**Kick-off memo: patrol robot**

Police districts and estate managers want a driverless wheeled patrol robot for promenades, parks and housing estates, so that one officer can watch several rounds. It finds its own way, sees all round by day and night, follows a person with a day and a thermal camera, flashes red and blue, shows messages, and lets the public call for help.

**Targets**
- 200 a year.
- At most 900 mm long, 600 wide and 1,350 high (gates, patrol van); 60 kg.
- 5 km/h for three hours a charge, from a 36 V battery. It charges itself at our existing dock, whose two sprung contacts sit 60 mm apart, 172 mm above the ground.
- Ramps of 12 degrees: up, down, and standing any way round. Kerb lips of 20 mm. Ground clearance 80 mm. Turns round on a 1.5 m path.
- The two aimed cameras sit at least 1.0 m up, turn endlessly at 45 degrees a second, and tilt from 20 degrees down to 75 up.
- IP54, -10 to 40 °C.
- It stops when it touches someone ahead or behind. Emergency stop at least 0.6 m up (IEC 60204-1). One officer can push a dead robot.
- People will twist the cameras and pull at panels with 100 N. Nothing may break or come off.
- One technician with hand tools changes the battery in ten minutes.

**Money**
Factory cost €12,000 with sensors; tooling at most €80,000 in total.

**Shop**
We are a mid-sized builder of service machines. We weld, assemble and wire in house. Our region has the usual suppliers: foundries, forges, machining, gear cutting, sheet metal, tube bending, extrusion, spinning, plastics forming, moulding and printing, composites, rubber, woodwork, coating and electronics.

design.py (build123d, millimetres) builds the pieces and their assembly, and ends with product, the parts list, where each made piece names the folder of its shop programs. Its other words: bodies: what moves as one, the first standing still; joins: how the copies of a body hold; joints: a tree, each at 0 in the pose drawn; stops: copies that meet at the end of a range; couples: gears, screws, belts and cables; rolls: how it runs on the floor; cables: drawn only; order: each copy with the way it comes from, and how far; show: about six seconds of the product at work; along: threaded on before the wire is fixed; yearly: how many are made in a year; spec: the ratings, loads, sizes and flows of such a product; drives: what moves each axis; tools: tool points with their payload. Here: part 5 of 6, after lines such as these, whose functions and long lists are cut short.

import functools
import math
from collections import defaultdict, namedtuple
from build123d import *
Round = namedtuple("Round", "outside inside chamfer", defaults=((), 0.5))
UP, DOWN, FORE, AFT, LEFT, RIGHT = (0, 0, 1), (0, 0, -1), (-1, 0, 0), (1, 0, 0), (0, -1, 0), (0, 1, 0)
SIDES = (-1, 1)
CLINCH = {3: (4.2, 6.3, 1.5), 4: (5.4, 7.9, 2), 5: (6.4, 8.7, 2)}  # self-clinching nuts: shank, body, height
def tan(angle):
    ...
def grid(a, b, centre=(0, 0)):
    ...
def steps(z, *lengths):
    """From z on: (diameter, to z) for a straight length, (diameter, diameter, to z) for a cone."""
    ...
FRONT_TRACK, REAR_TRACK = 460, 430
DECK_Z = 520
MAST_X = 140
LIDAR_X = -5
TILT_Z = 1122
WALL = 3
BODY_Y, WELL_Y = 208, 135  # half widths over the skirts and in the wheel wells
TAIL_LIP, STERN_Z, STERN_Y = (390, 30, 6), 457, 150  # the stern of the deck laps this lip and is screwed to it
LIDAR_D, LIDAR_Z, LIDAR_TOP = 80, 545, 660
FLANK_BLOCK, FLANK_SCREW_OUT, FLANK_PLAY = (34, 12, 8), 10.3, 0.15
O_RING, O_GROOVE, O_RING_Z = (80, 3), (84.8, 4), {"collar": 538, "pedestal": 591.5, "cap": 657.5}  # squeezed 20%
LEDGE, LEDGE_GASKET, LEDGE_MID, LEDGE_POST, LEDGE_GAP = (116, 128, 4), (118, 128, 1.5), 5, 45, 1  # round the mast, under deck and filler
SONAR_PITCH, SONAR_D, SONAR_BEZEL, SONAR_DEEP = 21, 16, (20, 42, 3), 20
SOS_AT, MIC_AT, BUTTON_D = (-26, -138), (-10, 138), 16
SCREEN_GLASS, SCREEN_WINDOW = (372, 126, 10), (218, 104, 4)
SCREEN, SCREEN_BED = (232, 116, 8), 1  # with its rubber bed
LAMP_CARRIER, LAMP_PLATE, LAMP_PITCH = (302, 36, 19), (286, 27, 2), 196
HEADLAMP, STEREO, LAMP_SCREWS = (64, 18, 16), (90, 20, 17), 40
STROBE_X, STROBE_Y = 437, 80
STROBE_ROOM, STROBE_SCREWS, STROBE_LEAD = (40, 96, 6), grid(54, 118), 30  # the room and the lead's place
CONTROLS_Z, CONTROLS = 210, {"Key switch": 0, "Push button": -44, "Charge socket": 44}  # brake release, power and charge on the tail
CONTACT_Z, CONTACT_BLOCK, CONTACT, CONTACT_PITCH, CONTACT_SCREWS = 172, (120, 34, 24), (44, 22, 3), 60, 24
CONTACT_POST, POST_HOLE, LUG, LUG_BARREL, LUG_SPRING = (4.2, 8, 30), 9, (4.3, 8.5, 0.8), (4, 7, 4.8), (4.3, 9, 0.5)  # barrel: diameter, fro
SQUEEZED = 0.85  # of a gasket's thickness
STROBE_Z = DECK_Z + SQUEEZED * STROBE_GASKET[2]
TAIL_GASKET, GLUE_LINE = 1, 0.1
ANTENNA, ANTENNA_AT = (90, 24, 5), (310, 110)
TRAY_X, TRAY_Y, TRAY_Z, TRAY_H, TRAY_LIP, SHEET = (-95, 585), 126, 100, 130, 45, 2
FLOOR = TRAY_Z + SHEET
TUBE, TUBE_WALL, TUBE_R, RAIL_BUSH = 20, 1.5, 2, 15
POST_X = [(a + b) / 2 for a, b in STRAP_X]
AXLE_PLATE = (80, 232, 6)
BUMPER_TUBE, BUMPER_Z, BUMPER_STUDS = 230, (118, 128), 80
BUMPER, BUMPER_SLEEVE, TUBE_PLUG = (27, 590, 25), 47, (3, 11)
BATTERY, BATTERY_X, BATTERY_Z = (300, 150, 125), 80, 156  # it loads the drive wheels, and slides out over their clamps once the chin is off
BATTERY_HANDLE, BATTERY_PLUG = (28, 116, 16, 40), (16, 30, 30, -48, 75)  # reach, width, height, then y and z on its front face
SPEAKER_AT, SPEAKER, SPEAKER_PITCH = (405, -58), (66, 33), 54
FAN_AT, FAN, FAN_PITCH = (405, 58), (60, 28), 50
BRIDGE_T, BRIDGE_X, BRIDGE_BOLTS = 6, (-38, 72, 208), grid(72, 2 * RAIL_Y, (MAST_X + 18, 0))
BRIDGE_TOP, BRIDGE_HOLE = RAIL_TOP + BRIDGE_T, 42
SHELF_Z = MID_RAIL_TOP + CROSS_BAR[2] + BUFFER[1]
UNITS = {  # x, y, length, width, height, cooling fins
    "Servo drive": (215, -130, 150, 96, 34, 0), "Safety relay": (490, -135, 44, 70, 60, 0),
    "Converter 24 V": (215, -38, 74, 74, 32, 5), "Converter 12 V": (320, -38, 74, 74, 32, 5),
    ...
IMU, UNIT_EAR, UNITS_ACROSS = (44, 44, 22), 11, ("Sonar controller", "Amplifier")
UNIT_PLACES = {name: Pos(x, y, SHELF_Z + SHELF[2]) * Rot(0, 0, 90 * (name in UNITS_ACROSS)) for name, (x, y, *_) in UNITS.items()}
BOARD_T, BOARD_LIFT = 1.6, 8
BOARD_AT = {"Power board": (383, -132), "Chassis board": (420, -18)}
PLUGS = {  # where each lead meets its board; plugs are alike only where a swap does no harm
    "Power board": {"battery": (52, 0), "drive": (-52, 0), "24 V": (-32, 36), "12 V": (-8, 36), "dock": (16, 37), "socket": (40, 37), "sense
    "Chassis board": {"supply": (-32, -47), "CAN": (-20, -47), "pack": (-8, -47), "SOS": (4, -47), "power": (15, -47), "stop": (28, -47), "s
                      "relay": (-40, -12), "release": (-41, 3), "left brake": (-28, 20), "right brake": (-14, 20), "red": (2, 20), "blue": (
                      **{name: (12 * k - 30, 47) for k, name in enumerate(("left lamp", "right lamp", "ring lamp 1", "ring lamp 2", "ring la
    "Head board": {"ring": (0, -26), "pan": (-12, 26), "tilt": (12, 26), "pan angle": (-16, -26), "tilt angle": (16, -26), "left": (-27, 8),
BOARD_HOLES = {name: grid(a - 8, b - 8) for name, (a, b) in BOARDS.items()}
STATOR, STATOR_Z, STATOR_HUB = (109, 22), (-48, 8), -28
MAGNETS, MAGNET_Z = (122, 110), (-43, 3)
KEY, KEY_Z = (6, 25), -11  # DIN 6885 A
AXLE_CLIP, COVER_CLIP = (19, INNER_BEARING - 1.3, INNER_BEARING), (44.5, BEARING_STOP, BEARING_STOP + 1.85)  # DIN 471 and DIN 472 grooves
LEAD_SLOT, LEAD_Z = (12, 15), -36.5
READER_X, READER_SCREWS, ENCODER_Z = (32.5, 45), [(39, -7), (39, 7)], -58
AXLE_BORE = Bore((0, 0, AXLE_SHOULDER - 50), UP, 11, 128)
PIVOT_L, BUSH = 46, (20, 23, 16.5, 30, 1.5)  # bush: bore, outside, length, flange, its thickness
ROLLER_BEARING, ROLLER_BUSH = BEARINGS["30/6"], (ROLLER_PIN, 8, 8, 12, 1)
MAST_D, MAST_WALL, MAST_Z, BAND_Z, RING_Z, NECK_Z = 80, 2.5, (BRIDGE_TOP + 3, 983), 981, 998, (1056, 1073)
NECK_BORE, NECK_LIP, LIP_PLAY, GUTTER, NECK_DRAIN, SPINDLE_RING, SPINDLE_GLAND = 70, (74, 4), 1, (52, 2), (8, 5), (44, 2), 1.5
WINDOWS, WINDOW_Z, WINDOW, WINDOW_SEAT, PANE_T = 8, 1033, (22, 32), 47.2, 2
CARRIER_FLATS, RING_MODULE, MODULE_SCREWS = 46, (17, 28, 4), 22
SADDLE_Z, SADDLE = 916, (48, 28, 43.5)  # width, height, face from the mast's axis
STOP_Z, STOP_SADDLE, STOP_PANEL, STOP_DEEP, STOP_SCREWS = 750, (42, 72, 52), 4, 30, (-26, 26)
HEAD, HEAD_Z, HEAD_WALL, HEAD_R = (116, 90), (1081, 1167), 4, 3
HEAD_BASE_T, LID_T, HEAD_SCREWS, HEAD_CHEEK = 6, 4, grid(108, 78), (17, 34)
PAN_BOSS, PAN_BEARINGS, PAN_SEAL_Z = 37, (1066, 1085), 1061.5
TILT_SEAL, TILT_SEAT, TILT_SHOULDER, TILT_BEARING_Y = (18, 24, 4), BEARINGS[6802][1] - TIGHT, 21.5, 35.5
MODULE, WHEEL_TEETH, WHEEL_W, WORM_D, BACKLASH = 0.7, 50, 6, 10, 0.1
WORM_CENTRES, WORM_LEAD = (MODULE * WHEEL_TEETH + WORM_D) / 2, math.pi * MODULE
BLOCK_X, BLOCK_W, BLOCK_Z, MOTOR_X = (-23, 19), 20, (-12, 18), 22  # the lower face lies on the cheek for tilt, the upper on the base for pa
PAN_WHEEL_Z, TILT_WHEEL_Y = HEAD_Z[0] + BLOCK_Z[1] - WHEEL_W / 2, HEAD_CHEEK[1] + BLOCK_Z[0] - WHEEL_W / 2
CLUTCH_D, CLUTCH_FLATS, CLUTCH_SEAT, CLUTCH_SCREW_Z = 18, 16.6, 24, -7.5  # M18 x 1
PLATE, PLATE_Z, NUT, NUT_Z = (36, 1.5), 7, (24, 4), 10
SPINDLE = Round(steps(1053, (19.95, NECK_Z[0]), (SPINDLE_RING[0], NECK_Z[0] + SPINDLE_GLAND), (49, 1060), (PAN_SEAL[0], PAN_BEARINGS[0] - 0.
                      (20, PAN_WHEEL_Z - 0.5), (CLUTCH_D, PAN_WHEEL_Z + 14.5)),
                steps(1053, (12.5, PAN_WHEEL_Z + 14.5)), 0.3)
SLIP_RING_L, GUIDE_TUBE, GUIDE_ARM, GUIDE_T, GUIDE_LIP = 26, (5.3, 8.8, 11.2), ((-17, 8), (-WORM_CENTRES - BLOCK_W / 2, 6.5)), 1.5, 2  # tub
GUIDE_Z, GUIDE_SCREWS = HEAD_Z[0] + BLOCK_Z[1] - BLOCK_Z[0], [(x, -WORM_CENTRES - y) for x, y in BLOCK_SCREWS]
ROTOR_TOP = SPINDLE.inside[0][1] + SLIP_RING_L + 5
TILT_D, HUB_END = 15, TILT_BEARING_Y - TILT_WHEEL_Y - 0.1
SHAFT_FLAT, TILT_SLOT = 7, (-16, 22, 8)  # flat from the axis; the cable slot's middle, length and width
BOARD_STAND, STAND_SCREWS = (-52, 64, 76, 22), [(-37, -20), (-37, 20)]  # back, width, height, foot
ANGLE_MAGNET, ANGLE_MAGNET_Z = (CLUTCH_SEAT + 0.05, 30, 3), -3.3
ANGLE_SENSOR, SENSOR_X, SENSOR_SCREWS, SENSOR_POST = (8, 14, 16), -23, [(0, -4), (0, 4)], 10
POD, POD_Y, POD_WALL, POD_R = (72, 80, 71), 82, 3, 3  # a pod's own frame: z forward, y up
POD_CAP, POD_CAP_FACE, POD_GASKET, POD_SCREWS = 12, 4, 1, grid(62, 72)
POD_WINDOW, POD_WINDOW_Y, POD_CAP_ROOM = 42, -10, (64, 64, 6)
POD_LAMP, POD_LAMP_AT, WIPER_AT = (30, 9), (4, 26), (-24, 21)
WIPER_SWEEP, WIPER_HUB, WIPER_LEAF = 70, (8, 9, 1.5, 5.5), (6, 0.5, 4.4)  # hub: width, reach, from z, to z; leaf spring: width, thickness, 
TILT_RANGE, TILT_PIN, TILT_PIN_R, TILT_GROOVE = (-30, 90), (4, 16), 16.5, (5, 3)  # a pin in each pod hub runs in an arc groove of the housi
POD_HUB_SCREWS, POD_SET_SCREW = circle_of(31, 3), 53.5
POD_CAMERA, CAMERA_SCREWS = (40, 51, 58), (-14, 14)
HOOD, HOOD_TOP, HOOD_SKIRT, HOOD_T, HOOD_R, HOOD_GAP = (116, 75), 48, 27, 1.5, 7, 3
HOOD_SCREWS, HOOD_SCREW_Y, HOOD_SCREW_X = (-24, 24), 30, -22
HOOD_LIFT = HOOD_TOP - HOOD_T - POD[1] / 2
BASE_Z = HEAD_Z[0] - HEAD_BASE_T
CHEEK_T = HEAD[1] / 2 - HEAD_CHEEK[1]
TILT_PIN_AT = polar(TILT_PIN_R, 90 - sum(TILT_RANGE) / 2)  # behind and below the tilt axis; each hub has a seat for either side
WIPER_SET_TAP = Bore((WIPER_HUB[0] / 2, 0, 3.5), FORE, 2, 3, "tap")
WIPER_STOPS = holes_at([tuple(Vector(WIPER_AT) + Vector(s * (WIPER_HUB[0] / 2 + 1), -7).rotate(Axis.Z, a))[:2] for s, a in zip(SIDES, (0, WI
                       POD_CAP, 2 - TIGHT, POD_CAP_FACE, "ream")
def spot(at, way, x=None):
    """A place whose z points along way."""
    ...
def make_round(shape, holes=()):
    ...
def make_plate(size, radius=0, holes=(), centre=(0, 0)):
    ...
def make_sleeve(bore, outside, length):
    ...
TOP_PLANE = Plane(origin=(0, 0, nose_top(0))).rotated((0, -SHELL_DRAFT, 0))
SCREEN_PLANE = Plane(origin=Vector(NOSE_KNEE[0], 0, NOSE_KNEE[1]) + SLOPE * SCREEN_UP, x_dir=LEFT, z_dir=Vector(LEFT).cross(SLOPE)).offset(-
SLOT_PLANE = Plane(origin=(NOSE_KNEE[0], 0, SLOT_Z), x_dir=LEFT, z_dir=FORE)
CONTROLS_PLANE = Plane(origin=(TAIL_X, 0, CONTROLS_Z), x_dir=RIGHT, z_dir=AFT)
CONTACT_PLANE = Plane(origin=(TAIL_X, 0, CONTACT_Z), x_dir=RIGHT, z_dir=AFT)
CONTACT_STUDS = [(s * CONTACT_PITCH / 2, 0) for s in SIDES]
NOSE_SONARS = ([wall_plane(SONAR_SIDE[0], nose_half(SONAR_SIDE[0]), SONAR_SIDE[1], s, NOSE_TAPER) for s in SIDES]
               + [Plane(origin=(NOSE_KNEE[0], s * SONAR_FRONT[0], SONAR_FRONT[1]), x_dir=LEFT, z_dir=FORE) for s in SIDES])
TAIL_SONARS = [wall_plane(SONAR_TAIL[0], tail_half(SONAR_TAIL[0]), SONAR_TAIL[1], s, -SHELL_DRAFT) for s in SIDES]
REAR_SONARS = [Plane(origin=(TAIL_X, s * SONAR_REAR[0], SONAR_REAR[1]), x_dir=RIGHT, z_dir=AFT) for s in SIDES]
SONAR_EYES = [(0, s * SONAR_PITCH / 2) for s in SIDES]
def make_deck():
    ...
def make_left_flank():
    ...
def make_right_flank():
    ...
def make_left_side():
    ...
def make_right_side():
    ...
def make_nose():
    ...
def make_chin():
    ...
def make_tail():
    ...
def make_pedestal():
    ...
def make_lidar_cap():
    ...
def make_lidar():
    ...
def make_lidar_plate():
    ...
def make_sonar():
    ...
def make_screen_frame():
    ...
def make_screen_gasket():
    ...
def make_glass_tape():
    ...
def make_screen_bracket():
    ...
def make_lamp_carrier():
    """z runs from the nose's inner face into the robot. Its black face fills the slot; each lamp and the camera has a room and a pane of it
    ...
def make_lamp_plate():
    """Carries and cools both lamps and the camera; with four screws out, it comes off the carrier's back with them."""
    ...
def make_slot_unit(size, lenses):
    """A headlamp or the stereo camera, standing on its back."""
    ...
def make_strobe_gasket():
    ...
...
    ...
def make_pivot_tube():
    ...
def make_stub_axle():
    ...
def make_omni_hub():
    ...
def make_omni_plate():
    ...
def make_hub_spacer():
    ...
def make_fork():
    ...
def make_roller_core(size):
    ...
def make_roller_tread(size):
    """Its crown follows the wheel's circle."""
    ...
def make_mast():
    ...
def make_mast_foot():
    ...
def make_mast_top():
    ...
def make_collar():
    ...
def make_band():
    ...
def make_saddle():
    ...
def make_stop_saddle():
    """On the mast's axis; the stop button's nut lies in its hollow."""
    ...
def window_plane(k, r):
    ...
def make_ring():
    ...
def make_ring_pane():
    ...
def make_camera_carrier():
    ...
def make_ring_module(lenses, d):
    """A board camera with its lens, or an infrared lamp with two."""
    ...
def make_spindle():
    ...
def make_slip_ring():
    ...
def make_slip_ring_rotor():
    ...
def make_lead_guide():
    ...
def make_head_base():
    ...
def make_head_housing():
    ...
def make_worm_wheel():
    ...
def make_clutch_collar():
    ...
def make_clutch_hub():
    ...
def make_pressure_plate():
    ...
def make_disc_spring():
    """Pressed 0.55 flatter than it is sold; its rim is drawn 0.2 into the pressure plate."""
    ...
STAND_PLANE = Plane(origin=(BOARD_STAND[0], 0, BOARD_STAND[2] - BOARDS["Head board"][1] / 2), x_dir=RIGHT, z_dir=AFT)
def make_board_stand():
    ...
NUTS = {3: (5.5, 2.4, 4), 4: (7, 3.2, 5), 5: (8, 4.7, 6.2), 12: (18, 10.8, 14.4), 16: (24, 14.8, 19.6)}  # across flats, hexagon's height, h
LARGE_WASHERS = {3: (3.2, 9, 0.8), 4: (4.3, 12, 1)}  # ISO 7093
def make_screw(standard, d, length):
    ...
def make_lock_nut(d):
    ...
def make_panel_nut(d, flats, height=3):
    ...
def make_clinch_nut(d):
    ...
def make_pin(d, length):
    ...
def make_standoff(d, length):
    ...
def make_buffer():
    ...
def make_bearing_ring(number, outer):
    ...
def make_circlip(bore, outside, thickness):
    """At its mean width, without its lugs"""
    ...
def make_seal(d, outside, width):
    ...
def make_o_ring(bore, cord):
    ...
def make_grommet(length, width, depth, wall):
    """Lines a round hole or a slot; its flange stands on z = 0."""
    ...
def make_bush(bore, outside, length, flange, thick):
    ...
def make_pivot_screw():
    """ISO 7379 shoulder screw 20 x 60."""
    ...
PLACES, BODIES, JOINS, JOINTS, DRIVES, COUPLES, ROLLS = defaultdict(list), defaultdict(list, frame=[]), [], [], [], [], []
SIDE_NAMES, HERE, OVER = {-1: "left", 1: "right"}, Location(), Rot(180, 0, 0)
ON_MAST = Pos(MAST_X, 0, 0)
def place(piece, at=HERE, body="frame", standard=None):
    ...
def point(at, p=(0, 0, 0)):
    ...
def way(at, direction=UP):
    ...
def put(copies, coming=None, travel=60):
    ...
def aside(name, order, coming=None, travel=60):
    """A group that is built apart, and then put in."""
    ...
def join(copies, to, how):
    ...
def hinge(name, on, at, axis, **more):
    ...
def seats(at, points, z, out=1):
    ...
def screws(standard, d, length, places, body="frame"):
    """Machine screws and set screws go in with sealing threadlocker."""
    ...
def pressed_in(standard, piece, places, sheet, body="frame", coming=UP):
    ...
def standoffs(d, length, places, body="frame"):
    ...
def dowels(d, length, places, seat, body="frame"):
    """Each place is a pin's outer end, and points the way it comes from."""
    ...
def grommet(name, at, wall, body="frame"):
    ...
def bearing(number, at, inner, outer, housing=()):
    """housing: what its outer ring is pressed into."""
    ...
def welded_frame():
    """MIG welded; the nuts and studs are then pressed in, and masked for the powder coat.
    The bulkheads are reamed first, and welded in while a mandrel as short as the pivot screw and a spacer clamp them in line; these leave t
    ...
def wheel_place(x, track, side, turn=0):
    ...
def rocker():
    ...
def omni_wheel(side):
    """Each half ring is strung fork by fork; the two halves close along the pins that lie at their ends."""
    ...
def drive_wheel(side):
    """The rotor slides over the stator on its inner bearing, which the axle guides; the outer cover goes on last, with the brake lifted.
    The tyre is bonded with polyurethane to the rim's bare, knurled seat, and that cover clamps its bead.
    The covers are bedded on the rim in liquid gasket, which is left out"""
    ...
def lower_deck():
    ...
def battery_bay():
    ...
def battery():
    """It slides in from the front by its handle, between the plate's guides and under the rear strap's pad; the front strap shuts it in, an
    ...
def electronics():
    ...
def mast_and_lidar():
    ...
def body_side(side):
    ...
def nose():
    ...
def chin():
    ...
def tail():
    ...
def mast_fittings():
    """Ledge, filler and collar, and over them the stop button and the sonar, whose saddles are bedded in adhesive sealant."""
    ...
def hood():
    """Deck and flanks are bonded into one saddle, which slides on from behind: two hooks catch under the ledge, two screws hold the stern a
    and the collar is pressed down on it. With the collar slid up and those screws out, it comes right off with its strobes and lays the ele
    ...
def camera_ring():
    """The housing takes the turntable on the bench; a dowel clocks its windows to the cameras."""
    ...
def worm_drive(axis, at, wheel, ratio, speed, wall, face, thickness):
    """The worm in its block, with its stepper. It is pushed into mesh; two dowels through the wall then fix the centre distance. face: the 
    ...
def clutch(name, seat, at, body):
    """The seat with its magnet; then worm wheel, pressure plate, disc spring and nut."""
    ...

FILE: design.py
def turntable():
    pan, floor, gear = hinge("pan", "frame", (MAST_X, 0, NECK_Z[1]), UP), Pos(MAST_X, 0, HEAD_Z[0]), Pos(MAST_X, 0, PAN_WHEEL_Z) * Rot(0, 0, -90)
    spindle, base, stand = place("Pan spindle", gear * Pos(0, 0, -PAN_WHEEL_Z)), place("Head base", ON_MAST, pan), place("Board stand", floor, pan)
    capsule, wall, sensor = ON_MAST * Pos(0, 0, SPINDLE.inside[0][1]), floor * STAND_PLANE.location, floor * Pos(SENSOR_X, 0, 0)
    slip_ring = [join(place("Slip ring", capsule), spindle, "glue"), place("Slip ring rotor", capsule, pan)]
    guide = join(place("Lead guide", ON_MAST, pan), slip_ring[1], "glue")  # with silicone, which lets the rotor float
    board = [put(stand), pressed_in(f"STANDOFF M3x{BOARD_LIFT}", "Board standoff", seats(wall, BOARD_HOLES["Head board"], 0), stand, pan, DOWN),
             pressed_in("CLINCH M3", "Clinch nut M3", seats(floor, STAND_SCREWS, SHEET), stand, pan),
             put(place("Head board", wall * Pos(0, 0, BOARD_LIFT), pan), AFT, 30), screws("ISO7380", 3, 6, seats(wall, BOARD_HOLES["Head board"], BOARD_LIFT + BOARD_T), pan)]
    lower, upper = (bearing(6804, ON_MAST * Pos(0, 0, z), "frame", pan, base) for z in PAN_BEARINGS)
    table = [put(base), put(lower, DOWN, 20), put(place("Pan spacer", ON_MAST), UP, 30), put(upper, UP, 20),
             put(join(place("Pan seal", ON_MAST * Pos(0, 0, PAN_SEAL_Z), pan), base, "press"), DOWN, 20),
             put(place("Angle sensor", sensor, pan), UP), screws("ISO10642", 3, 12, seats(sensor, SENSOR_SCREWS, -HEAD_BASE_T, -1), pan)]
    wheel, stack = clutch("pan collar", join(place("Clutch collar", gear), spindle, "press"), gear, "frame")
    return [put(spindle), put(slip_ring, DOWN, 40), *aside("head base", table, UP), *stack,
            *worm_drive(pan, floor * Pos(0, -WORM_CENTRES, BLOCK_Z[1]) * OVER, wheel, WHEEL_TEETH, 60, base, 1, HEAD_BASE_T),
            put(guide, UP, 40), screws("ISO7380", 3, 6, seats(ON_MAST, GUIDE_SCREWS, GUIDE_Z + GUIDE_T), pan),
            *aside("head board", board, UP), screws("ISO10642", 3, 10, seats(floor, STAND_SCREWS, -HEAD_BASE_T, -1), pan)]


def pan_box():
    """The tilt clutch is built and set on its hub on the bench, and the shaft is pushed through it.
    Base and lid are bedded on the housing in liquid gasket, which is left out"""
    pan, tilt = "pan", hinge("tilt", "pan", (MAST_X, 0, TILT_Z), RIGHT, range=list(TILT_RANGE))
    roof, shaft, gear = Pos(MAST_X, 0, HEAD_Z[1]), spot((MAST_X, 0, TILT_Z), RIGHT, FORE), spot((MAST_X, TILT_WHEEL_Y, TILT_Z), RIGHT, UP)
    housing, axle = place("Head housing", ON_MAST, pan), place("Tilt shaft", shaft, tilt)
    box = [put(housing)]
    for s in SIDES:
        seat, mouth = (seats(shaft, [(0, 0)], s * y, k * s)[0] for y, k in ((TILT_BEARING_Y, 1), (HEAD[1] / 2, -1)))
        box += [put(bearing(6802, seat, tilt, pan, housing), (0, s, 0), 20), put(join(place("Head seal", mouth, pan), housing, "press"), (0, s, 0), 20)]
    wheel, stack = clutch("tilt hub", place("Clutch hub", gear, tilt), gear, tilt)
    sensor = spot((MAST_X + SENSOR_X, HEAD[1] / 2 - HEAD_WALL - SENSOR_POST, TILT_Z), LEFT, AFT)
    box += [{"group": "tilt clutch", "steps": stack}, {"put": ["@tilt clutch"], "path": [(0, -3, 0), (0, 0, 80)]}, put(axle, LEFT, 120),
            grommet("Tilt", shaft * spot((TILT_D / 2, 0, TILT_SLOT[0]), AFT, RIGHT), axle, tilt), screws("ISO4026", 4, 4, [gear * spot((SHAFT_FLAT + 4, 0, CLUTCH_SCREW_Z), AFT)], tilt),
            *aside("tilt sensor", [put(place("Angle sensor", sensor, pan)), standoffs(3, SENSOR_POST, seats(sensor, SENSOR_SCREWS, 0, -1), pan)], UP),
            screws("ISO10642", 3, 10, seats(sensor, SENSOR_SCREWS, -SENSOR_POST - HEAD_WALL, -1), pan),
            *worm_drive(tilt, spot((MAST_X, TILT_WHEEL_Y + WHEEL_W / 2, TILT_Z + WORM_CENTRES), LEFT, AFT), wheel, -WHEEL_TEETH, 40, housing, -1, CHEEK_T)]
    return [*aside("pan box", box, UP, 100), screws("ISO10642", 3, 12, seats(ON_MAST, HEAD_SCREWS, BASE_Z, -1), pan),
            put(place("Head lid", roof, pan), UP), screws("ISO10642", 3, 10, seats(roof, HEAD_SCREWS, LID_T), pan)]


def pod_place(side):
    return spot((MAST_X, side * POD_Y, TILT_Z), FORE, LEFT)


def pod(side):
    at, hub, name, kind = pod_place(side), spot((MAST_X, 0, TILT_Z), (0, side, 0), AFT), SIDE_NAMES[side].title(), "Thermal" if side < 0 else "Day"
    fit = lambda piece, where: place(piece, where, "tilt")
    out, skirt = (0, side, 0), at * Rot(0, 90 + 90 * side, 0)
    flange, tip = fit("Pod hub", hub), HEAD[1] / 2 - TILT_GROOVE[1] + 0.5
    tube = [put(fit(f"{name} pod", at)), {"put": [flange], "path": [(0, side * 15, 0), (-70, 0, 0)]}, screws("ISO10642", 3, 10, seats(hub, POD_HUB_SCREWS, POD_Y - POD[0] / 2, -1), "tilt"),
            dowels(*TILT_PIN, seats(hub, [(TILT_PIN_AT[0], side * TILT_PIN_AT[1])], tip, -1), flange, "tilt")]
    order = [*aside(f"{name} pod", tube, out, 40), screws("ISO4026", 4, 12, [hub * spot((-SHAFT_FLAT - 12, 0, POD_SET_SCREW), FORE)], "tilt"),
             put(fit(f"{kind} camera", at), AFT, 90), screws("ISO10642", 3, 8, [at * spot((0, -POD[1] / 2, z), LEFT) for z in CAMERA_SCREWS], "tilt")]
    for piece, end in ((f"{name} pod front", at), ("Pod back", at * Rot(0, 180, 0))):
        seat = end * Pos(0, 0, POD[2] / 2 + SQUEEZED * POD_GASKET)
        cap = fit(piece, seat)
        fitted = [put(cap)]
        if end is at:
            fitted.append(put(join(fit(f"{kind} window", seat * Pos(0, POD_WINDOW_Y, POD_CAP - PANE_T)), cap, "glue"), FORE, 20))
        if end is at and side > 0:
            nose = seat * Pos(*WIPER_AT, POD_CAP - POD_CAP_FACE)
            wiper = hinge("wiper", "tilt", point(nose), FORE, range=[0, WIPER_SWEEP])
            motor = [fit("Wiper motor", nose), place("Wiper shaft", nose * Pos(0, 0, -7.9), wiper)]
            arm, leaf, blade = (place(part, nose * Pos(0, 0, POD_CAP_FACE), wiper) for part in ("Wiper", "Wiper spring", "Wiper blade"))
            DRIVES.append({"joint": wiper, "by": motor, "rated": 0.05, "peak": 0.1, "speed": 180})
            fitted += [put(join(fit("Pod lamp", seat * Pos(*POD_LAMP_AT, POD_CAP - 6)), cap, "glue"), FORE, 20), put(motor, AFT, 30),
                       dowels(2, 8, [seat * Pos(*hole.at) * Pos(0, 0, 4) for hole in WIPER_STOPS], cap, "tilt"),
                       *aside("wiper", [put([arm, leaf]), put(join(blade, leaf, "glue"), AFT, 20)], FORE, 20),
                       screws("ISO4026", 2, 3, [nose * Pos(0, 0, POD_CAP_FACE) * spot(WIPER_SET_TAP.at, AFT)], wiper)]
        order += [put(fit("Pod gasket", end * Pos(0, 0, POD[2] / 2)), way(end), 30), *(aside(piece, fitted, FORE) if end is at else [put(cap, AFT)]),
                  screws("ISO10642", 3, 20, seats(seat, POD_SCREWS, POD_CAP), "tilt")]
    feet = [skirt * spot((POD[0] / 2, HOOD_SCREW_Y, z), AFT) for z in HOOD_SCREWS]
    tops = [skirt * spot((HOOD_SCREW_X, POD[1] / 2, z), RIGHT) for z in HOOD_SCREWS]
    return order + [put([fit("Hood spacer", foot) for foot in feet], out, 20), put([fit("Hood post", top) for top in tops], UP, 20), put(fit("Sun hood", skirt), out, 90),
                    screws("ISO7380", 3, 8, [foot * Pos(0, 0, HOOD_GAP + HOOD_T) for foot in feet], "tilt"), screws("ISO7380", 3, 12, [top * Pos(0, 0, HOOD_LIFT + HOOD_T) for top in tops], "tilt")]


MAST_SONAR = Plane(origin=(MAST_X - SADDLE[2], 0, SADDLE_Z), x_dir=UP, z_dir=FORE)
STOP_AT = spot((MAST_X, STOP_SADDLE[2], STOP_Z), RIGHT, UP)
ORDER = (welded_frame() + rocker() + lower_deck() + battery_bay() + electronics() + body_side(-1) + body_side(1) + drive_wheel(-1) + drive_wheel(1) + battery() + omni_wheel(-1) + omni_wheel(1)
         + mast_and_lidar() + chin() + tail() + nose() + mast_fittings() + camera_ring() + pan_box() + pod(-1) + pod(1) + hood())


# ---- Cables
# Rails
#   36 V, 30 A peak: battery, through the power board's fuses to two contactors in series and the servo drive (25 A) and both converters (5 A each);
#       charged at 5 A from the dock contacts or the socket, each behind a fuse and a diode.
#   24 V, 5 A: converter, to the safety relay and both contactors' coils (0.3 A), the servo drive's logic and encoders (0.2 A),
#       the chassis board (brakes 1.3 A; strobes, lamps, fan 0.9 A) and the standby pack's charger.
#   24 V, 1.3 A: standby pack, through the key switch to the brakes alone.
#   12 V, 10 A: converter, to the fuse block (7.3 A); from it computer (5 A fuse), slip ring (2.4 A, 4 A fuse), and switch, router, lidar, screen, amplifier and sonar controller (2 A fuses).
#   5 V: the computer's USB ports, to stereo camera, ring cameras and microphone.
# Loads and inputs
#   Hub motors (11.5 A rated, 24 A peak) and their Hall sensors: servo drive, 5 mm lead through each axle; wheel encoders: servo drive, 2 mm lead beside it.
#   Brakes (0.63 A each): fed through two contacts of the safety relay in series, then the chassis board's switch; 2 mm lead through each axle. They fall in without current.
#   Stop button and both bumpers: safety relay, whose contacts cut both contactors' coils and the brakes' supply, whatever the controllers do.
#       It starts only if both mirror contacts show the contactors open. It closes the first, which charges the drive's 2 mF through 47 ohm across the second (0.9 A),
#       and the second 0.5 s later (2 A). The drive's logic and the encoders stay live through a stop.
#       After a bump, and never after the stop button, the chassis board may reset it; while the edge is pressed, its limit lines let the servo drive only creep away.
#   Key switch: lifts both brakes for half an hour from the standby pack, past fuse and controller of the chassis board, so that a dead robot can be pushed;
#       its second contact holds the safety relay open.
#   Charging: the pack reports current, charge and temperature on CAN; the power board's dividers give the chassis board the volts of pack, dock and socket.
#       The charger's plug bridges the socket's third pin to minus, which holds the safety relay open.
#   Each strobe, the headlamps, the ring lamps and the fan: five chassis board outputs, with a socket for every lead. SOS and power buttons: its inputs; the power button also wakes the pack's switch.
#   CAN runs from the chassis board through servo drive and computer, up the mast and through the slip ring to the head board; the two boards terminate it.
#   Slip ring, 18 ways: 12 V (3 a pole, 0.8 A each with both steppers at work), CAN (2), and two Ethernet pairs and a screen for each pod camera (10),
#       which run past the head board to two ports of the switch.
#   Sonars: sonar controller. Lidar: 12 V and Ethernet. Inertial unit, screen, stereo and ring cameras, microphone: computer. Speaker: amplifier. Antennas: router.
#   Pan and tilt steppers (1 A) and their angle sensors: head board. Pod cameras' 12 V: head board, through the tilt shaft. Pod lamp: the day camera's output.
#   Wiper motor and its encoder: reversing bridge on the head board, through the tilt shaft; it takes its zero at the lower stop pin, with limited current.
# Each lead is one line for all its cores; its plugs and the ties that hold the harness to the frame are left out
CABLES, SOCKETS_TAKEN = [], defaultdict(int)
LOOM_Z, LOOM_Y, CABLE_BEND = 394, 84, 3.5  # the harness over the electronics plate; bend radius in diameters


def cable(d, corners, bodies=("frame",), finish="black rubber"):
    """Straight between the corners, which are rounded; bodies names the body of each corner, and the last holds for the rest."""
    points = [Vector(c) for c in corners]
    ways = [(b - a).normalized() for a, b in zip(points, points[1:])]
    marks = [(0, points[0], ways[0])]
    for k, (before, after) in enumerate(zip(ways, ways[1:]), 1):
        reach = max(CABLE_BEND * d * tan(before.get_angle(after) / 2), d)
        marks += [(k, points[k] - before * reach, before), (k, points[k] + after * reach, after)]
    marks.append((len(ways), points[-1], ways[-1]))
    CABLES.append({"d": d, "finish": finish, "through": [[bodies[min(k, len(bodies) - 1)], [round(v, 3) for v in p], [round(v, 4) for v in w]] for k, p, w in marks]})


def socket(unit, end):
    """The next free socket at a unit's front (-1) or rear (1) end."""
    length, width, height = UNITS[unit][2:5]
    SOCKETS_TAKEN[unit, end] += 1
    n = SOCKETS_TAKEN[unit, end]
    return run(UNIT_PLACES[unit], (end * (length / 2 - 8), (-1) ** n * (n // 2) * width / 10, height))


def plug(board, name, height=0):
    return [(*(a + b for a, b in zip(BOARD_AT[board], PLUGS[board][name])), SHELF_Z + BOARD_LIFT + BOARD_T + height)]


def loom(d, start, end, finish="black rubber"):
    """Both ends run plumb to the harness, which passes between the frame's posts."""
    z = LOOM_Z + 4 * (len(CABLES) % 8)
    (x0, y0, _), (x1, y1, _) = start[-1], end[-1]
    gate = [(POST_X[0] - TUBE, math.copysign(LOOM_Y, y0), z), (POST_X[0] + TUBE, math.copysign(LOOM_Y, y0), z)] if x0 < POST_X[0] and abs(y0) > LOOM_Y - TUBE else []
    cable(d, [*start, (x0, y0, z), *gate, (x1, y1, z), *end[::-1]], finish=finish)


def run(at, *points):
    return [point(at, p) for p in points]


def under_the_pack(corners):
    """Rearward along the floor, which leaves the battery's way out free, and over the rocker's tunnel."""
    _, y, z = corners[-1]
    return corners + [(362, y, z), (362, y, z + 75), (535, y, z + 75)]


def service_loop(x, y):
    """The hood's leads hang forward in a loop, which lets it come 250 aft, where a hand reaches their plugs."""
    return [(x, y, 490), (220, y, 490)]


def power_cables():
    power, (reach, _, height, across, up) = "Power board", BATTERY_PLUG
    pack = lambda y: [(BATTERY_X - (BATTERY[0] + reach) / 2, across + y, BATTERY_Z + up + height)]
    behind = lambda name, depth, y=0: run(CONTROLS_PLANE.location, (CONTROLS[name] + y, 0, -depth), (CONTROLS[name] + y, 0, -78))
    loom(7, pack(-7), plug(power, "battery"), "red rubber")
    loom(6, plug(power, "drive"), socket("Contactor-1", -1), "red rubber")
    loom(6, socket("Contactor-1", 1), socket("Contactor-2", 1), "red rubber")
    loom(6, socket("Contactor-2", -1), socket("Servo drive", 1), "red rubber")
    for end in SIDES:
        loom(3, socket("Contactor-2", end), socket("Precharge resistor", end), "red rubber")
    for rail in ("24 V", "12 V"):
        loom(4, plug(power, rail), socket(f"Converter {rail}", -1), "red rubber")
    lug = SQUEEZED * TAIL_GASKET + CONTACT_BLOCK[2] - CONTACT_POST[2] - LUG_BARREL[0] / 2
    for x, _ in CONTACT_STUDS:
        loom(3, run(CONTACT_PLANE.location, (x, sum(LUG_BARREL[1:]), lug), (x, 60, lug), (x, 60, -66)), plug(power, "dock"))
    loom(4, behind("Charge socket", 16), plug(power, "socket", 12))  # it ends in a screw plug on top of its header
    loom(4, socket("Converter 24 V", 1), plug("Chassis board", "supply"))
    loom(3, socket("Converter 24 V", 1), socket("Safety relay", -1))
    loom(3, socket("Converter 24 V", 1), socket("Standby pack", -1))
    loom(3, socket("Converter 24 V", 1), socket("Servo drive", -1))
    loom(5, socket("Converter 12 V", 1), socket("Fuse block", 1), "red rubber")
    for unit in ("Computer", "Ethernet switch", "Router", "Sonar controller", "Amplifier"):
        loom(3, socket("Fuse block", -1), socket(unit, 1))
    loom(3, run(STOP_AT, (0, 5, -STOP_DEEP), (0, 5, -STOP_DEEP - 18)), socket("Safety relay", 1), "yellow rubber")
    for y, end in ((-4, socket("Safety relay", 1)), (0, plug("Chassis board", "release")), (4, socket("Standby pack", 1))):
        loom(3, behind("Key switch", 26, y), end, "yellow rubber")
    for s, x, z in zip(SIDES, TRAY_X, BUMPER_Z):
        lead = [(x + s * (2 * TUBE - BUMPER_SLEEVE), 0, z), (x - s * TUBE, 0, z)]
        loom(3, under_the_pack(lead + [(x + 2 * TUBE, -27, z)]) if s < 0 else lead + [(x - TUBE, -25, 200)], socket("Safety relay", 1), "yellow rubber")
    coils_and_mirrors = [socket(f"Contactor-{k}", end) for k in (1, 2) for end in SIDES]
    for end in coils_and_mirrors + [plug(power, "inhibit")]:
        loom(3, socket("Safety relay", 1), end, "yellow rubber")
    for end in (plug("Chassis board", "relay"), plug("Chassis board", "stop"), socket("Servo drive", 1)):
        loom(3, socket("Safety relay", -1), end, "yellow rubber")
    loom(3, behind("Push button", 26, 2), plug("Chassis board", "power"))
    loom(3, pack(8), behind("Push button", 26, -2))
    loom(3, pack(2), plug("Chassis board", "pack"), "grey rubber")
    loom(3, plug(power, "sense"), plug("Chassis board", "sense"), "grey rubber")


def wheel_cables(side):
    at, z = wheel_place(0, FRONT_TRACK, side), LEAD_Z + 2
    loom(5, under_the_pack(run(at, (35, 0, z), (-1.5, 0, z), (-1.5, 0, -189))), socket("Servo drive", -1), "orange rubber")
    loom(2, under_the_pack(run(at, (READER_X[0] + 1, 3.6, STATOR_Z[0]), (READER_X[0] + 1, 3.6, z), (0, 3.6, z), (0, 3.6, -176))), socket("Servo drive", -1))
    loom(2, under_the_pack(run(at, (27.8, -3.6, 12.5), (20, -3.6, 12.5), (20, -3.6, z), (0, -3.6, z), (0, -3.6, -196))), plug("Chassis board", f"{SIDE_NAMES[side]} brake"))


def body_cables():
    board, top, slot = "Chassis board", TOP_PLANE.location, SLOT_PLANE.location * Pos(0, 0, -WALL - LAMP_CARRIER[2])
    hanging = lambda at, depth: run(top, (*at, -depth))
    for a, b in (("Servo drive", "Computer"), ("Ethernet switch", "Computer"), ("Sonar controller", "Computer"), ("Amplifier", "Computer"), ("Router", "Ethernet switch")):
        loom(3, socket(a, 1), socket(b, 1), "grey rubber")
    loom(3, plug(board, "CAN"), socket("Servo drive", 1), "grey rubber")
    loom(3, hanging(SOS_AT, 26), plug(board, "SOS"))
    loom(3, hanging(MIC_AT, WALL + 10), socket("Computer", -1))
    loom(3, run(slot, (0, 0, 0), (0, 0, -35)), socket("Computer", -1))
    loom(3, under_the_pack([(IMU[0] / 2 - 8, 0, FLOOR + AXLE_PLATE[2] + IMU[2] + up) for up in (0, 12)]), socket("Computer", -1))
    loom(3, [(*SPEAKER_AT, FLOOR + SPEAKER[1]), (*SPEAKER_AT, 225), (532, SPEAKER_AT[1], 225)], socket("Amplifier", -1))
    loom(2, run(Pos(*FAN_AT, FLOOR), (28, 15, FAN[1]), (28, 15, 123), (127, 15, 123)), plug(board, "fan"))
    for s, colour in zip(SIDES, ("red", "blue")):
        y, aerial = s * (STROBE_Y - STROBE_LEAD), (ANTENNA_AT[0] + 35, s * (ANTENNA_AT[1] - 10))
        loom(3, [(STROBE_X, y, STROBE_Z + STROBE_ROOM[2]), *service_loop(STROBE_X, y)], plug(board, colour))
        loom(3, run(slot, (s * LAMP_PITCH / 2, 0, 0), (s * LAMP_PITCH / 2, 0, -35)), plug(board, f"{SIDE_NAMES[-s]} lamp"))
        loom(3, [(*aerial, DECK_Z - WALL - ANTENNA[2]), *service_loop(*aerial)], socket("Router", -1))
        loom(4, [(LIDAR_X, s * 4, LIDAR_Z)], socket("Fuse block" if s < 0 else "Ethernet switch", -1))
        loom(3, run(SCREEN_PLANE.location, (-s * 70, 24, -WALL - SCREEN[2]), (-s * 70, 24, -30)), socket("Fuse block" if s < 0 else "Computer", -1))
    for plane in NOSE_SONARS + TAIL_SONARS + REAR_SONARS:
        reach = BODY_Y - LOOM_Y if plane in TAIL_SONARS else SONAR_DEEP + 12
        loom(2, run(plane.location, (*SONAR_EYES[1], -SONAR_DEEP), (*SONAR_EYES[1], -reach)), socket("Sonar controller", -1))


def mast_cables():
    loom(2, run(MAST_SONAR.location, (*SONAR_EYES[1], -SONAR_DEEP), (*SONAR_EYES[1], -SONAR_DEEP - 11)), socket("Sonar controller", -1))
    for k in range(WINDOWS):
        inward = run(ON_MAST * window_plane(k, 0).location, (0, 0, CARRIER_FLATS / 2), (0, 0, 12))
        loom(3, inward, plug("Chassis board", f"ring lamp {k // 2 + 1}") if k % 2 else socket("Computer", -1))
    supply, can, left_camera, right_camera = socket("Fuse block", -1), socket("Computer", 1), socket("Ethernet switch", -1), socket("Ethernet switch", -1)
    for under, end in zip(grid(5, 5, (MAST_X, 0)), (supply, can, left_camera, right_camera)):
        loom(4, [(*under, SPINDLE.inside[0][1])], end)

def head_cables():
    """From where the pan and tilt axes cross."""
    head, board = Pos(MAST_X, 0, TILT_Z), Pos(MAST_X, 0, HEAD_Z[0]) * STAND_PLANE.location
    to_board = lambda name: run(board, (*PLUGS["Head board"][name], 22), (*PLUGS["Head board"][name], BOARD_LIFT + BOARD_T))
    on_guide = GUIDE_Z + GUIDE_T + 1.2 - TILT_Z
    from_ring = lambda y, x: [(0, y, ROTOR_TOP - TILT_Z), (0, y, on_guide), (x, y, on_guide)]
    leads = {"ring": from_ring(0, -22), "pan angle": [(SENSOR_X - 2, -7, -30), (SENSOR_X - 2, -16, -30)], "tilt angle": [(SENSOR_X, 20, -7), (SENSOR_X, 20, -15)],
             "pan": [(46, -26, -5.5), (46, -26, 29), (-18, -26, 29)], "tilt": [(46, 4.5, 29), (46, -4, 29), (26, -4, 29), (20, 0, 29), (-22, 0, 29)]}
    for name, corners in leads.items():
        cable(2, run(head, *corners) + to_board(name), ["pan"])
    camera = lambda s, z: run(head, (0, s * (POD_Y - POD_CAMERA[0] / 2), z))
    to_ring = lambda y: run(head, *from_ring(y, -25)[::-1])
    wiper = run(pod_place(1), (*WIPER_AT, 16.5), (*WIPER_AT, 0), (21.2, WIPER_AT[1], 0), (21.2, 0, 0))
    pod_leads = [(camera(-1, 1.1), to_board("left")), (camera(-1, -1.1), to_ring(-2)), (camera(1, -2.1), to_ring(2)), (wiper, to_board("wiper")), (camera(1, 2.1), to_board("right"))]
    for k, (start, end) in enumerate(pod_leads):  # each leaves the shaft in a loose turn, which unwinds as the pods tilt
        y, z = TILT_SLOT[0] + 2.3 * (k - 2), start[-1][2] - TILT_Z
        turn = run(head, (0, y, z), (-15, y, z), (-15, y, 18), (16, y, 18), (16, y, 37), (-25, y, 37))
        cable(2, start + turn + end, ["tilt"] * (len(start) + 2) + ["pan"])
    top = POD_WALL - POD[1] / 2 + POD_CAMERA[1]
    cable(2, run(pod_place(1), (*WIPER_AT, 16.5), (*WIPER_AT, 6), (-10, 25, -14), (-10, top, -14)), ["tilt"])
    cable(2, run(pod_place(1), (*POD_LAMP_AT, 42.5), (*POD_LAMP_AT, -14), (POD_LAMP_AT[0], top, -14)), ["tilt"])


power_cables()
wheel_cables(-1)
wheel_cables(1)
body_cables()
mast_cables()
head_cables()


def copies(name, shape):
    return [at * shape for at in PLACES[name]]


if __name__ == "__main__":
    assembly = Compound(children=[
        *copies("Tray", make_tray()),  # Tray
        *copies("Axle plate", make_axle_plate()),  # Axle plate
        *copies("Bulkhead", make_bulkhead()),  # Bulkhead
        *copies("Tunnel roof", make_tunnel_roof()),  # Tunnel roof
        *copies("Battery bar", make_battery_bar()),  # Battery bar
        *copies("Bumper tube", make_bumper_tube()),  # Bumper tube
        *copies("Post", make_post()),  # Post
        *copies("Mid rail", make_mid_rail()),  # Mid rail
        *copies("Front strap", make_front_strap()),  # Front strap
        *copies("Rear strap", make_rear_strap()),  # Rear strap
        *copies("Top rail", make_top_rail()),  # Top rail
        *copies("Rail bush", make_rail_bush()),  # Rail bush
        *copies("Cross bar", make_cross_bar()),  # Cross bar
        *copies("Clinch nut M4", make_clinch_nut(4)),  # Clinch nut M4
        *copies("Clinch nut M5", make_clinch_nut(5)),  # Clinch nut M5
        *copies("Stud M4x12", make_pin(4, 12)),  # Stud M4x12
        *copies("Stud M4x38", make_pin(4, 38)),  # Stud M4x38
        *copies("Rocker beam", make_beam()),  # Rocker beam
        *copies("Pivot tube", make_pivot_tube()),  # Pivot tube
        *copies("Stub axle", make_stub_axle()),  # Stub axle
        *copies("Bush", make_bush(*BUSH)),  # Bush
        *copies("Rubber buffer", make_buffer()),  # Rubber buffer
        *copies("Pivot screw", make_pivot_screw()),  # Pivot screw
        *copies("Washer M16", make_sleeve(17, 30, 3)),  # Washer M16
        *copies("Lock nut M16", make_lock_nut(16)),  # Lock nut M16
        *copies("Bumper beam", make_bumper_beam()),  # Bumper beam
        *copies("Bumper", make_bumper()),  # Bumper
        *copies("Tube plug", make_tube_plug()),  # Tube plug
        *copies("Lock nut M5", make_lock_nut(5)),  # Lock nut M5
        *copies("Fan frame", make_fan_frame()),  # Fan frame
        *copies("Fan rotor", make_fan_rotor()),  # Fan rotor
        *copies("Speaker", make_speaker()),  # Speaker
        *copies("Lock nut M4", make_lock_nut(4)),  # Lock nut M4
        *copies("Inertial unit", make_unit(*IMU)),  # Inertial unit
        *copies("Button screw M4x8", make_screw("ISO7380", 4, 8)),  # Button screw M4x8
        *copies("Battery plate", make_battery_plate()),  # Battery plate
        *copies("Battery strap", make_battery_strap()),  # Battery strap
        *copies("Battery pad", make_battery_pad()),  # Battery pad
        *copies("Glide strip", make_glide_strip()),  # Glide strip
        *copies("Cap screw M5x10", make_screw("ISO4762", 5, 10)),  # Cap screw M5x10
        *copies("Battery", make_battery()),  # Battery
        *copies("Electronics plate", make_shelf()),  # Electronics plate
        *copies("Board standoff", make_sleeve(3, CLINCH[3][0], BOARD_LIFT)),  # Board standoff
        *copies("Power board", make_board("Power board")),  # Power board
        *copies("Chassis board", make_board("Chassis board")),  # Chassis board
        *copies("Button screw M3x6", make_screw("ISO7380", 3, 6)),  # Button screw M3x6
        *copies("Servo drive", make_unit(*UNITS["Servo drive"][2:])),  # Servo drive
        *copies("Safety relay", make_unit(*UNITS["Safety relay"][2:])),  # Safety relay
        *copies("Converter 24 V", make_unit(*UNITS["Converter 24 V"][2:])),  # Converter 24 V
        *copies("Converter 12 V", make_unit(*UNITS["Converter 12 V"][2:])),  # Converter 12 V
        *copies("Computer", make_unit(*UNITS["Computer"][2:])),  # Computer
        *copies("Ethernet switch", make_unit(*UNITS["Ethernet switch"][2:])),  # Ethernet switch
        *copies("Router", make_unit(*UNITS["Router"][2:])),  # Router
        *copies("Sonar controller", make_unit(*UNITS["Sonar controller"][2:])),  # Sonar controller
        *copies("Amplifier", make_unit(*UNITS["Amplifier"][2:])),  # Amplifier
        *copies("Contactor", make_unit(*UNITS["Contactor-1"][2:])),  # Contactor
        *copies("Precharge resistor", make_unit(*UNITS["Precharge resistor"][2:])),  # Precharge resistor
        *copies("Fuse block", make_unit(*UNITS["Fuse block"][2:])),  # Fuse block
        *copies("Standby pack", make_unit(*UNITS["Standby pack"][2:])),  # Standby pack
        *copies("Button screw M6x10", make_screw("ISO7380", 6, 10)),  # Button screw M6x10
        *copies("Mast", make_mast()),  # Mast
        *copies("Mast foot", make_mast_foot()),  # Mast foot
        *copies("Mast top", make_mast_top()),  # Mast top
        *copies("Mast bridge", make_bridge()),  # Mast bridge
        *copies("Cap screw M6x16", make_screw("ISO4762", 6, 16)),  # Cap screw M6x16
        *copies("Bridge grommet", make_grommet(BRIDGE_HOLE, BRIDGE_HOLE, BRIDGE_T + 1, 1.5)),  # Bridge grommet
        *copies("Lidar plate", make_lidar_plate()),  # Lidar plate
        *copies("Lidar", make_lidar()),  # Lidar
        *copies("Cap screw M4x10", make_screw("ISO4762", 4, 10)),  # Cap screw M4x10
        *copies("Cap screw M8x20", make_screw("ISO4762", 8, 20)),  # Cap screw M8x20
        *copies("Standoff M5x85", make_standoff(5, 85)),  # Standoff M5x85
        *copies("Button screw M5x12", make_screw("ISO7380", 5, 12)),  # Button screw M5x12
        *copies("Standoff M6x40", make_standoff(6, 40)),  # Standoff M6x40
        *copies("Standoff M6x30", make_standoff(6, 30)),  # Standoff M6x30
        *copies("Left side", make_left_side()),  # Left side
        *copies("Belly plate", make_belly_plate("Belly plate")),  # Belly plate
        *copies("Rear belly plate", make_belly_plate("Rear belly plate")),  # Rear belly plate
        *copies("Shell boss", make_shell_boss()),  # Shell boss
        *copies("Button screw M4x16", make_screw("ISO7380", 4, 16)),  # Button screw M4x16
        *copies("Button screw M5x10", make_screw("ISO7380", 5, 10)),  # Button screw M5x10
        *copies("Right side", make_right_side()),  # Right side
        *copies("Drive axle", make_drive_axle()),  # Drive axle
        *copies("Stator", make_stator()),  # Stator
        *copies("Rim", make_rim()),  # Rim
        *copies("Outer cover", make_outer_cover()),  # Outer cover
        *copies("Inner cover", make_inner_cover()),  # Inner cover
        *copies("Magnet ring", make_sleeve(MAGNETS[1], MAGNETS[0] - 0.06, MAGNET_Z[1] - MAGNET_Z[0])),  # Magnet ring
        *copies("Tyre", make_tyre()),  # Tyre
        *copies("Bearing 6003 inner", make_bearing_ring(6003, outer=False)),  # Bearing 6003 inner
        *copies("Bearing 6003 outer", make_bearing_ring(6003, outer=True)),  # Bearing 6003 outer
        *copies("Sunk screw M4x12", make_screw("ISO10642", 4, 12)),  # Sunk screw M4x12
        *copies("Bearing 6004 inner", make_bearing_ring(6004, outer=False)),  # Bearing 6004 inner
        *copies("Bearing 6004 outer", make_bearing_ring(6004, outer=True)),  # Bearing 6004 outer
        *copies("Axle seal", make_seal(20, 35, 7)),  # Axle seal
        *copies("Encoder ring", make_sleeve(50.05, 64, 7)),  # Encoder ring
        *copies("Motor grommet", make_grommet(*LEAD_SLOT, 8, 1)),  # Motor grommet
        *copies("Axle grommet", make_grommet(AXLE_BORE.d, AXLE_BORE.d, 6, 0.7)),  # Axle grommet
        *copies("Key", make_plate((*KEY, KEY[0]), KEY[0])),  # Key
        *copies("Circlip 22", make_circlip(21, 26, 1.2)),  # Circlip 22
        *copies("Circlip 20", make_circlip(AXLE_CLIP[0], 23.4, 1.2)),  # Circlip 20
        *copies("Circlip 42", make_circlip(39.5, COVER_CLIP[0], 1.75)),  # Circlip 42
        *copies("Wave spring", make_wave_spring()),  # Wave spring
        *copies("Encoder reader", make_encoder_reader()),  # Encoder reader
        *copies("Button screw M3x12", make_screw("ISO7380", 3, 12)),  # Button screw M3x12
        *copies("Brake", make_brake()),  # Brake
        *copies("Brake disc", make_brake_disc()),  # Brake disc
        *copies("Cap screw M4x20", make_screw("ISO4762", 4, 20)),  # Cap screw M4x20
        *copies("Axle clamp", make_axle_clamp()),  # Axle clamp
        *copies("Cap screw M6x45", make_screw("ISO4762", 6, 45)),  # Cap screw M6x45
        *copies("Hub cap", make_hub_cap()),  # Hub cap
        *copies("Cap screw M3x8", make_screw("ISO4762", 3, 8)),  # Cap screw M3x8
        *copies("Large roller core", make_roller_core("Large")),  # Large roller core
        *copies("Large roller tread", make_roller_tread("Large")),  # Large roller tread
        *copies("Roller bearing inner", make_bearing_ring("30/6", outer=False)),  # Roller bearing inner
        *copies("Roller bearing outer", make_bearing_ring("30/6", outer=True)),  # Roller bearing outer
        *copies("Pin 6x20", make_pin(6, 20)),  # Pin 6x20
        *copies("Small roller core", make_roller_core("Small")),  # Small roller core
        *copies("Small roller tread", make_roller_tread("Small")),  # Small roller tread
        *copies("Roller bush", make_bush(*ROLLER_BUSH)),  # Roller bush
        *copies("Pin 6x40", make_pin(6, 40)),  # Pin 6x40
        *copies("Roller fork", make_fork()),  # Roller fork
        *copies("Omni hub", make_omni_hub()),  # Omni hub
        *copies("Hub spacer", make_hub_spacer()),  # Hub spacer
        *copies("Omni plate", make_omni_plate()),  # Omni plate
        *copies("Cap screw M5x30", make_screw("ISO4762", 5, 30)),  # Cap screw M5x30
        *copies("Washer M12", make_sleeve(13, 24, 2.5)),  # Washer M12
        *copies("Lock nut M12", make_lock_nut(12)),  # Lock nut M12
        *copies("Chin", make_chin()),  # Chin
        *copies("Tail", make_tail()),  # Tail
        *copies("Tail lip", make_tail_lip()),  # Tail lip
        *copies("Insert M4", make_sleeve(4, 5, -TAIL_LIP[2])),  # Insert M4
        *copies("Key switch", make_key_switch()),  # Key switch
        *copies("Stop button", make_stop_button()),  # Stop button
        *copies("Panel nut M22", make_panel_nut(22, 26)),  # Panel nut M22
        *copies("Push button", make_button()),  # Push button
        *copies("Panel nut M16", make_panel_nut(16, 20)),  # Panel nut M16
        *copies("Charge socket", make_charge_socket()),  # Charge socket
        *copies("Sonar", make_sonar()),  # Sonar
        *copies("Contact gasket", make_contact_gasket()),  # Contact gasket
        *copies("Contact block", make_contact_block()),  # Contact block
        *copies("Dock contact", make_contact()),  # Dock contact
        *copies("Stud M4x40", make_pin(4, 40)),  # Stud M4x40
        *copies("Contact post", make_sleeve(*CONTACT_POST)),  # Contact post
        *copies("Ring terminal", make_ring_terminal()),  # Ring terminal
        *copies("Wave washer M4", make_sleeve(*LUG_SPRING)),  # Wave washer M4
        *copies("Nut M4", make_panel_nut(4, *NUTS[4][:2])),  # Nut M4
        *copies("Large washer M3", make_sleeve(*LARGE_WASHERS[3])),  # Large washer M3
        *copies("Sunk screw M3x16", make_screw("ISO10642", 3, 16)),  # Sunk screw M3x16
        *copies("Sunk screw M4x40", make_screw("ISO10642", 4, 40)),  # Sunk screw M4x40
        *copies("Nose", make_nose()),  # Nose
        *copies("Lamp carrier", make_lamp_carrier()),  # Lamp carrier
        *copies("Screen gasket", make_screen_gasket()),  # Screen gasket
        *copies("Headlamp", make_slot_unit(HEADLAMP, (-21, -7, 7, 21))),  # Headlamp
        *copies("Stereo camera", make_slot_unit(STEREO, (-32, 32))),  # Stereo camera
        *copies("Button screw M3x8", make_screw("ISO7380", 3, 8)),  # Button screw M3x8
        *copies("Screen frame", make_screen_frame()),  # Screen frame
        *copies("Screen", make_plate((*SCREEN[:2], SCREEN[2] - SCREEN_BED))),  # Screen
        *copies("Screen bracket", make_screen_bracket()),  # Screen bracket
        *copies("Tapping screw 3.5x9.5", make_screw("TAPPING", 3.5, 9.5)),  # Tapping screw 3.5x9.5
        *copies("Screen glass", make_plate((*SCREEN_GLASS[:2], PANE_T), SCREEN_GLASS[2])),  # Screen glass
        *copies("Glass tape", make_glass_tape()),  # Glass tape
        *copies("Slot pane", make_slot_pane("Slot pane")),  # Slot pane
        *copies("Camera pane", make_slot_pane("Camera pane")),  # Camera pane
        *copies("Lamp plate", make_lamp_plate()),  # Lamp plate
        *copies("Microphone", make_round(Round(steps(0, (62, 10))))),  # Microphone
        *copies("Nose sill", make_nose_sill()),  # Nose sill
        *copies("Seal ledge", make_seal_ledge()),  # Seal ledge
        *copies("Hood seal", make_hood_seal()),  # Hood seal
        *copies("Coaming", make_coaming()),  # Coaming
        *copies("Lidar pedestal", make_pedestal()),  # Lidar pedestal
        *copies("O-ring", make_o_ring(*O_RING)),  # O-ring
        *copies("Tapping screw 3.5x13", make_screw("TAPPING", 3.5, 13)),  # Tapping screw 3.5x13
        *copies("Lidar cap", make_lidar_cap()),  # Lidar cap
        *copies("Standoff M5x45", make_standoff(5, LEDGE_POST)),  # Standoff M5x45
        *copies("Deck ledge", make_ledge()),  # Deck ledge
        *copies("Sunk screw M5x12", make_screw("ISO10642", 5, 12)),  # Sunk screw M5x12
        *copies("Ledge gasket", make_ledge_gasket()),  # Ledge gasket
        *copies("Washer M5", make_sleeve(5.3, 10, 1)),  # Washer M5
        *copies("Deck filler", make_deck_filler()),  # Deck filler
        *copies("Button screw M5x16", make_screw("ISO7380", 5, 16)),  # Button screw M5x16
        *copies("Deck", make_deck()),  # Deck
        *copies("Deck hook", make_deck_hook()),  # Deck hook
        *copies("Strobe pad", make_strobe_pad()),  # Strobe pad
        *copies("Antenna", make_plate(ANTENNA, 3)),  # Antenna
        *copies("Lap strip", make_lap_strip()),  # Lap strip
        *copies("Left flank", make_left_flank()),  # Left flank
        *copies("Right flank", make_right_flank()),  # Right flank
        *copies("Flank bracket", make_flank_bracket()),  # Flank bracket
        *copies("Large washer M4", make_sleeve(*LARGE_WASHERS[4])),  # Large washer M4
        *copies("Flank block", make_flank_block()),  # Flank block
        *copies("Insert M4x8", make_sleeve(4, 5, -FLANK_BLOCK[2])),  # Insert M4x8
        *copies("Button screw M4x12", make_screw("ISO7380", 4, 12)),  # Button screw M4x12
        *copies("Collar gasket", make_collar_gasket()),  # Collar gasket
        *copies("Collar", make_collar()),  # Collar
        *copies("Set screw M4x12", make_screw("ISO4026", 4, 12)),  # Set screw M4x12
        *copies("Strobe gasket", make_strobe_gasket()),  # Strobe gasket
        *copies("Red strobe base", make_strobe_base()),  # Red strobe base
        *copies("Red strobe lens", make_strobe_lens()),  # Red strobe lens
        *copies("Tapping screw 2.9x32", make_screw("TAPPING", 2.9, 32)),  # Tapping screw 2.9x32
        *copies("Blue strobe base", make_strobe_base()),  # Blue strobe base
        *copies("Blue strobe lens", make_strobe_lens()),  # Blue strobe lens
        *copies("Sonar saddle", make_saddle()),  # Sonar saddle
        *copies("Stop saddle", make_stop_saddle()),  # Stop saddle
        *copies("Tapping screw 3.5x19", make_screw("TAPPING", 3.5, 19)),  # Tapping screw 3.5x19
        *copies("Band", make_band()),  # Band
        *copies("Camera carrier", make_camera_carrier()),  # Camera carrier
        *copies("Cap screw M5x16", make_screw("ISO4762", 5, 16)),  # Cap screw M5x16
        *copies("Ring housing", make_ring()),  # Ring housing
        *copies("Pin 3x16", make_pin(3, 16)),  # Pin 3x16
        *copies("Sunk screw M3x25", make_screw("ISO10642", 3, 25)),  # Sunk screw M3x25
        *copies("Sunk screw M4x10", make_screw("ISO10642", 4, 10)),  # Sunk screw M4x10
        *copies("Pan spindle", make_spindle()),  # Pan spindle
        *copies("Spindle O-ring", make_o_ring(*SPINDLE_RING)),  # Spindle O-ring
        *copies("Ring camera", make_ring_module([0], 14)),  # Ring camera
        *copies("Tapping screw 2.2x9.5", make_screw("TAPPING", 2.2, 9.5)),  # Tapping screw 2.2x9.5
        *copies("Ring pane", make_ring_pane()),  # Ring pane
        *copies("Ring lamp", make_ring_module([-4.2, 4.2], 8)),  # Ring lamp
        *copies("Slip ring", make_slip_ring()),  # Slip ring
        *copies("Slip ring rotor", make_slip_ring_rotor()),  # Slip ring rotor
        *copies("Lead guide", make_lead_guide()),  # Lead guide
        *copies("Sunk screw M3x10", make_screw("ISO10642", 3, 10)),  # Sunk screw M3x10
        *copies("Head base", make_head_base()),  # Head base
        *copies("Head housing", make_head_housing()),  # Head housing
        *copies("Board stand", make_board_stand()),  # Board stand
        *copies("Clutch collar", make_clutch_collar()),  # Clutch collar
        *copies("Clutch hub", make_clutch_hub()),  # Clutch hub
        *copies("Angle magnet", make_sleeve(*ANGLE_MAGNET)),  # Angle magnet
        *copies("Worm wheel", make_worm_wheel()),  # Worm wheel
        *copies("Pressure plate", make_pressure_plate()),  # Pressure plate
        *copies("Disc spring", make_disc_spring()),  # Disc spring
        *copies("Clutch nut", make_panel_nut(CLUTCH_D, *NUT)),  # Clutch nut
        *copies("Clinch nut M3", make_clinch_nut(3)),  # Clinch nut M3
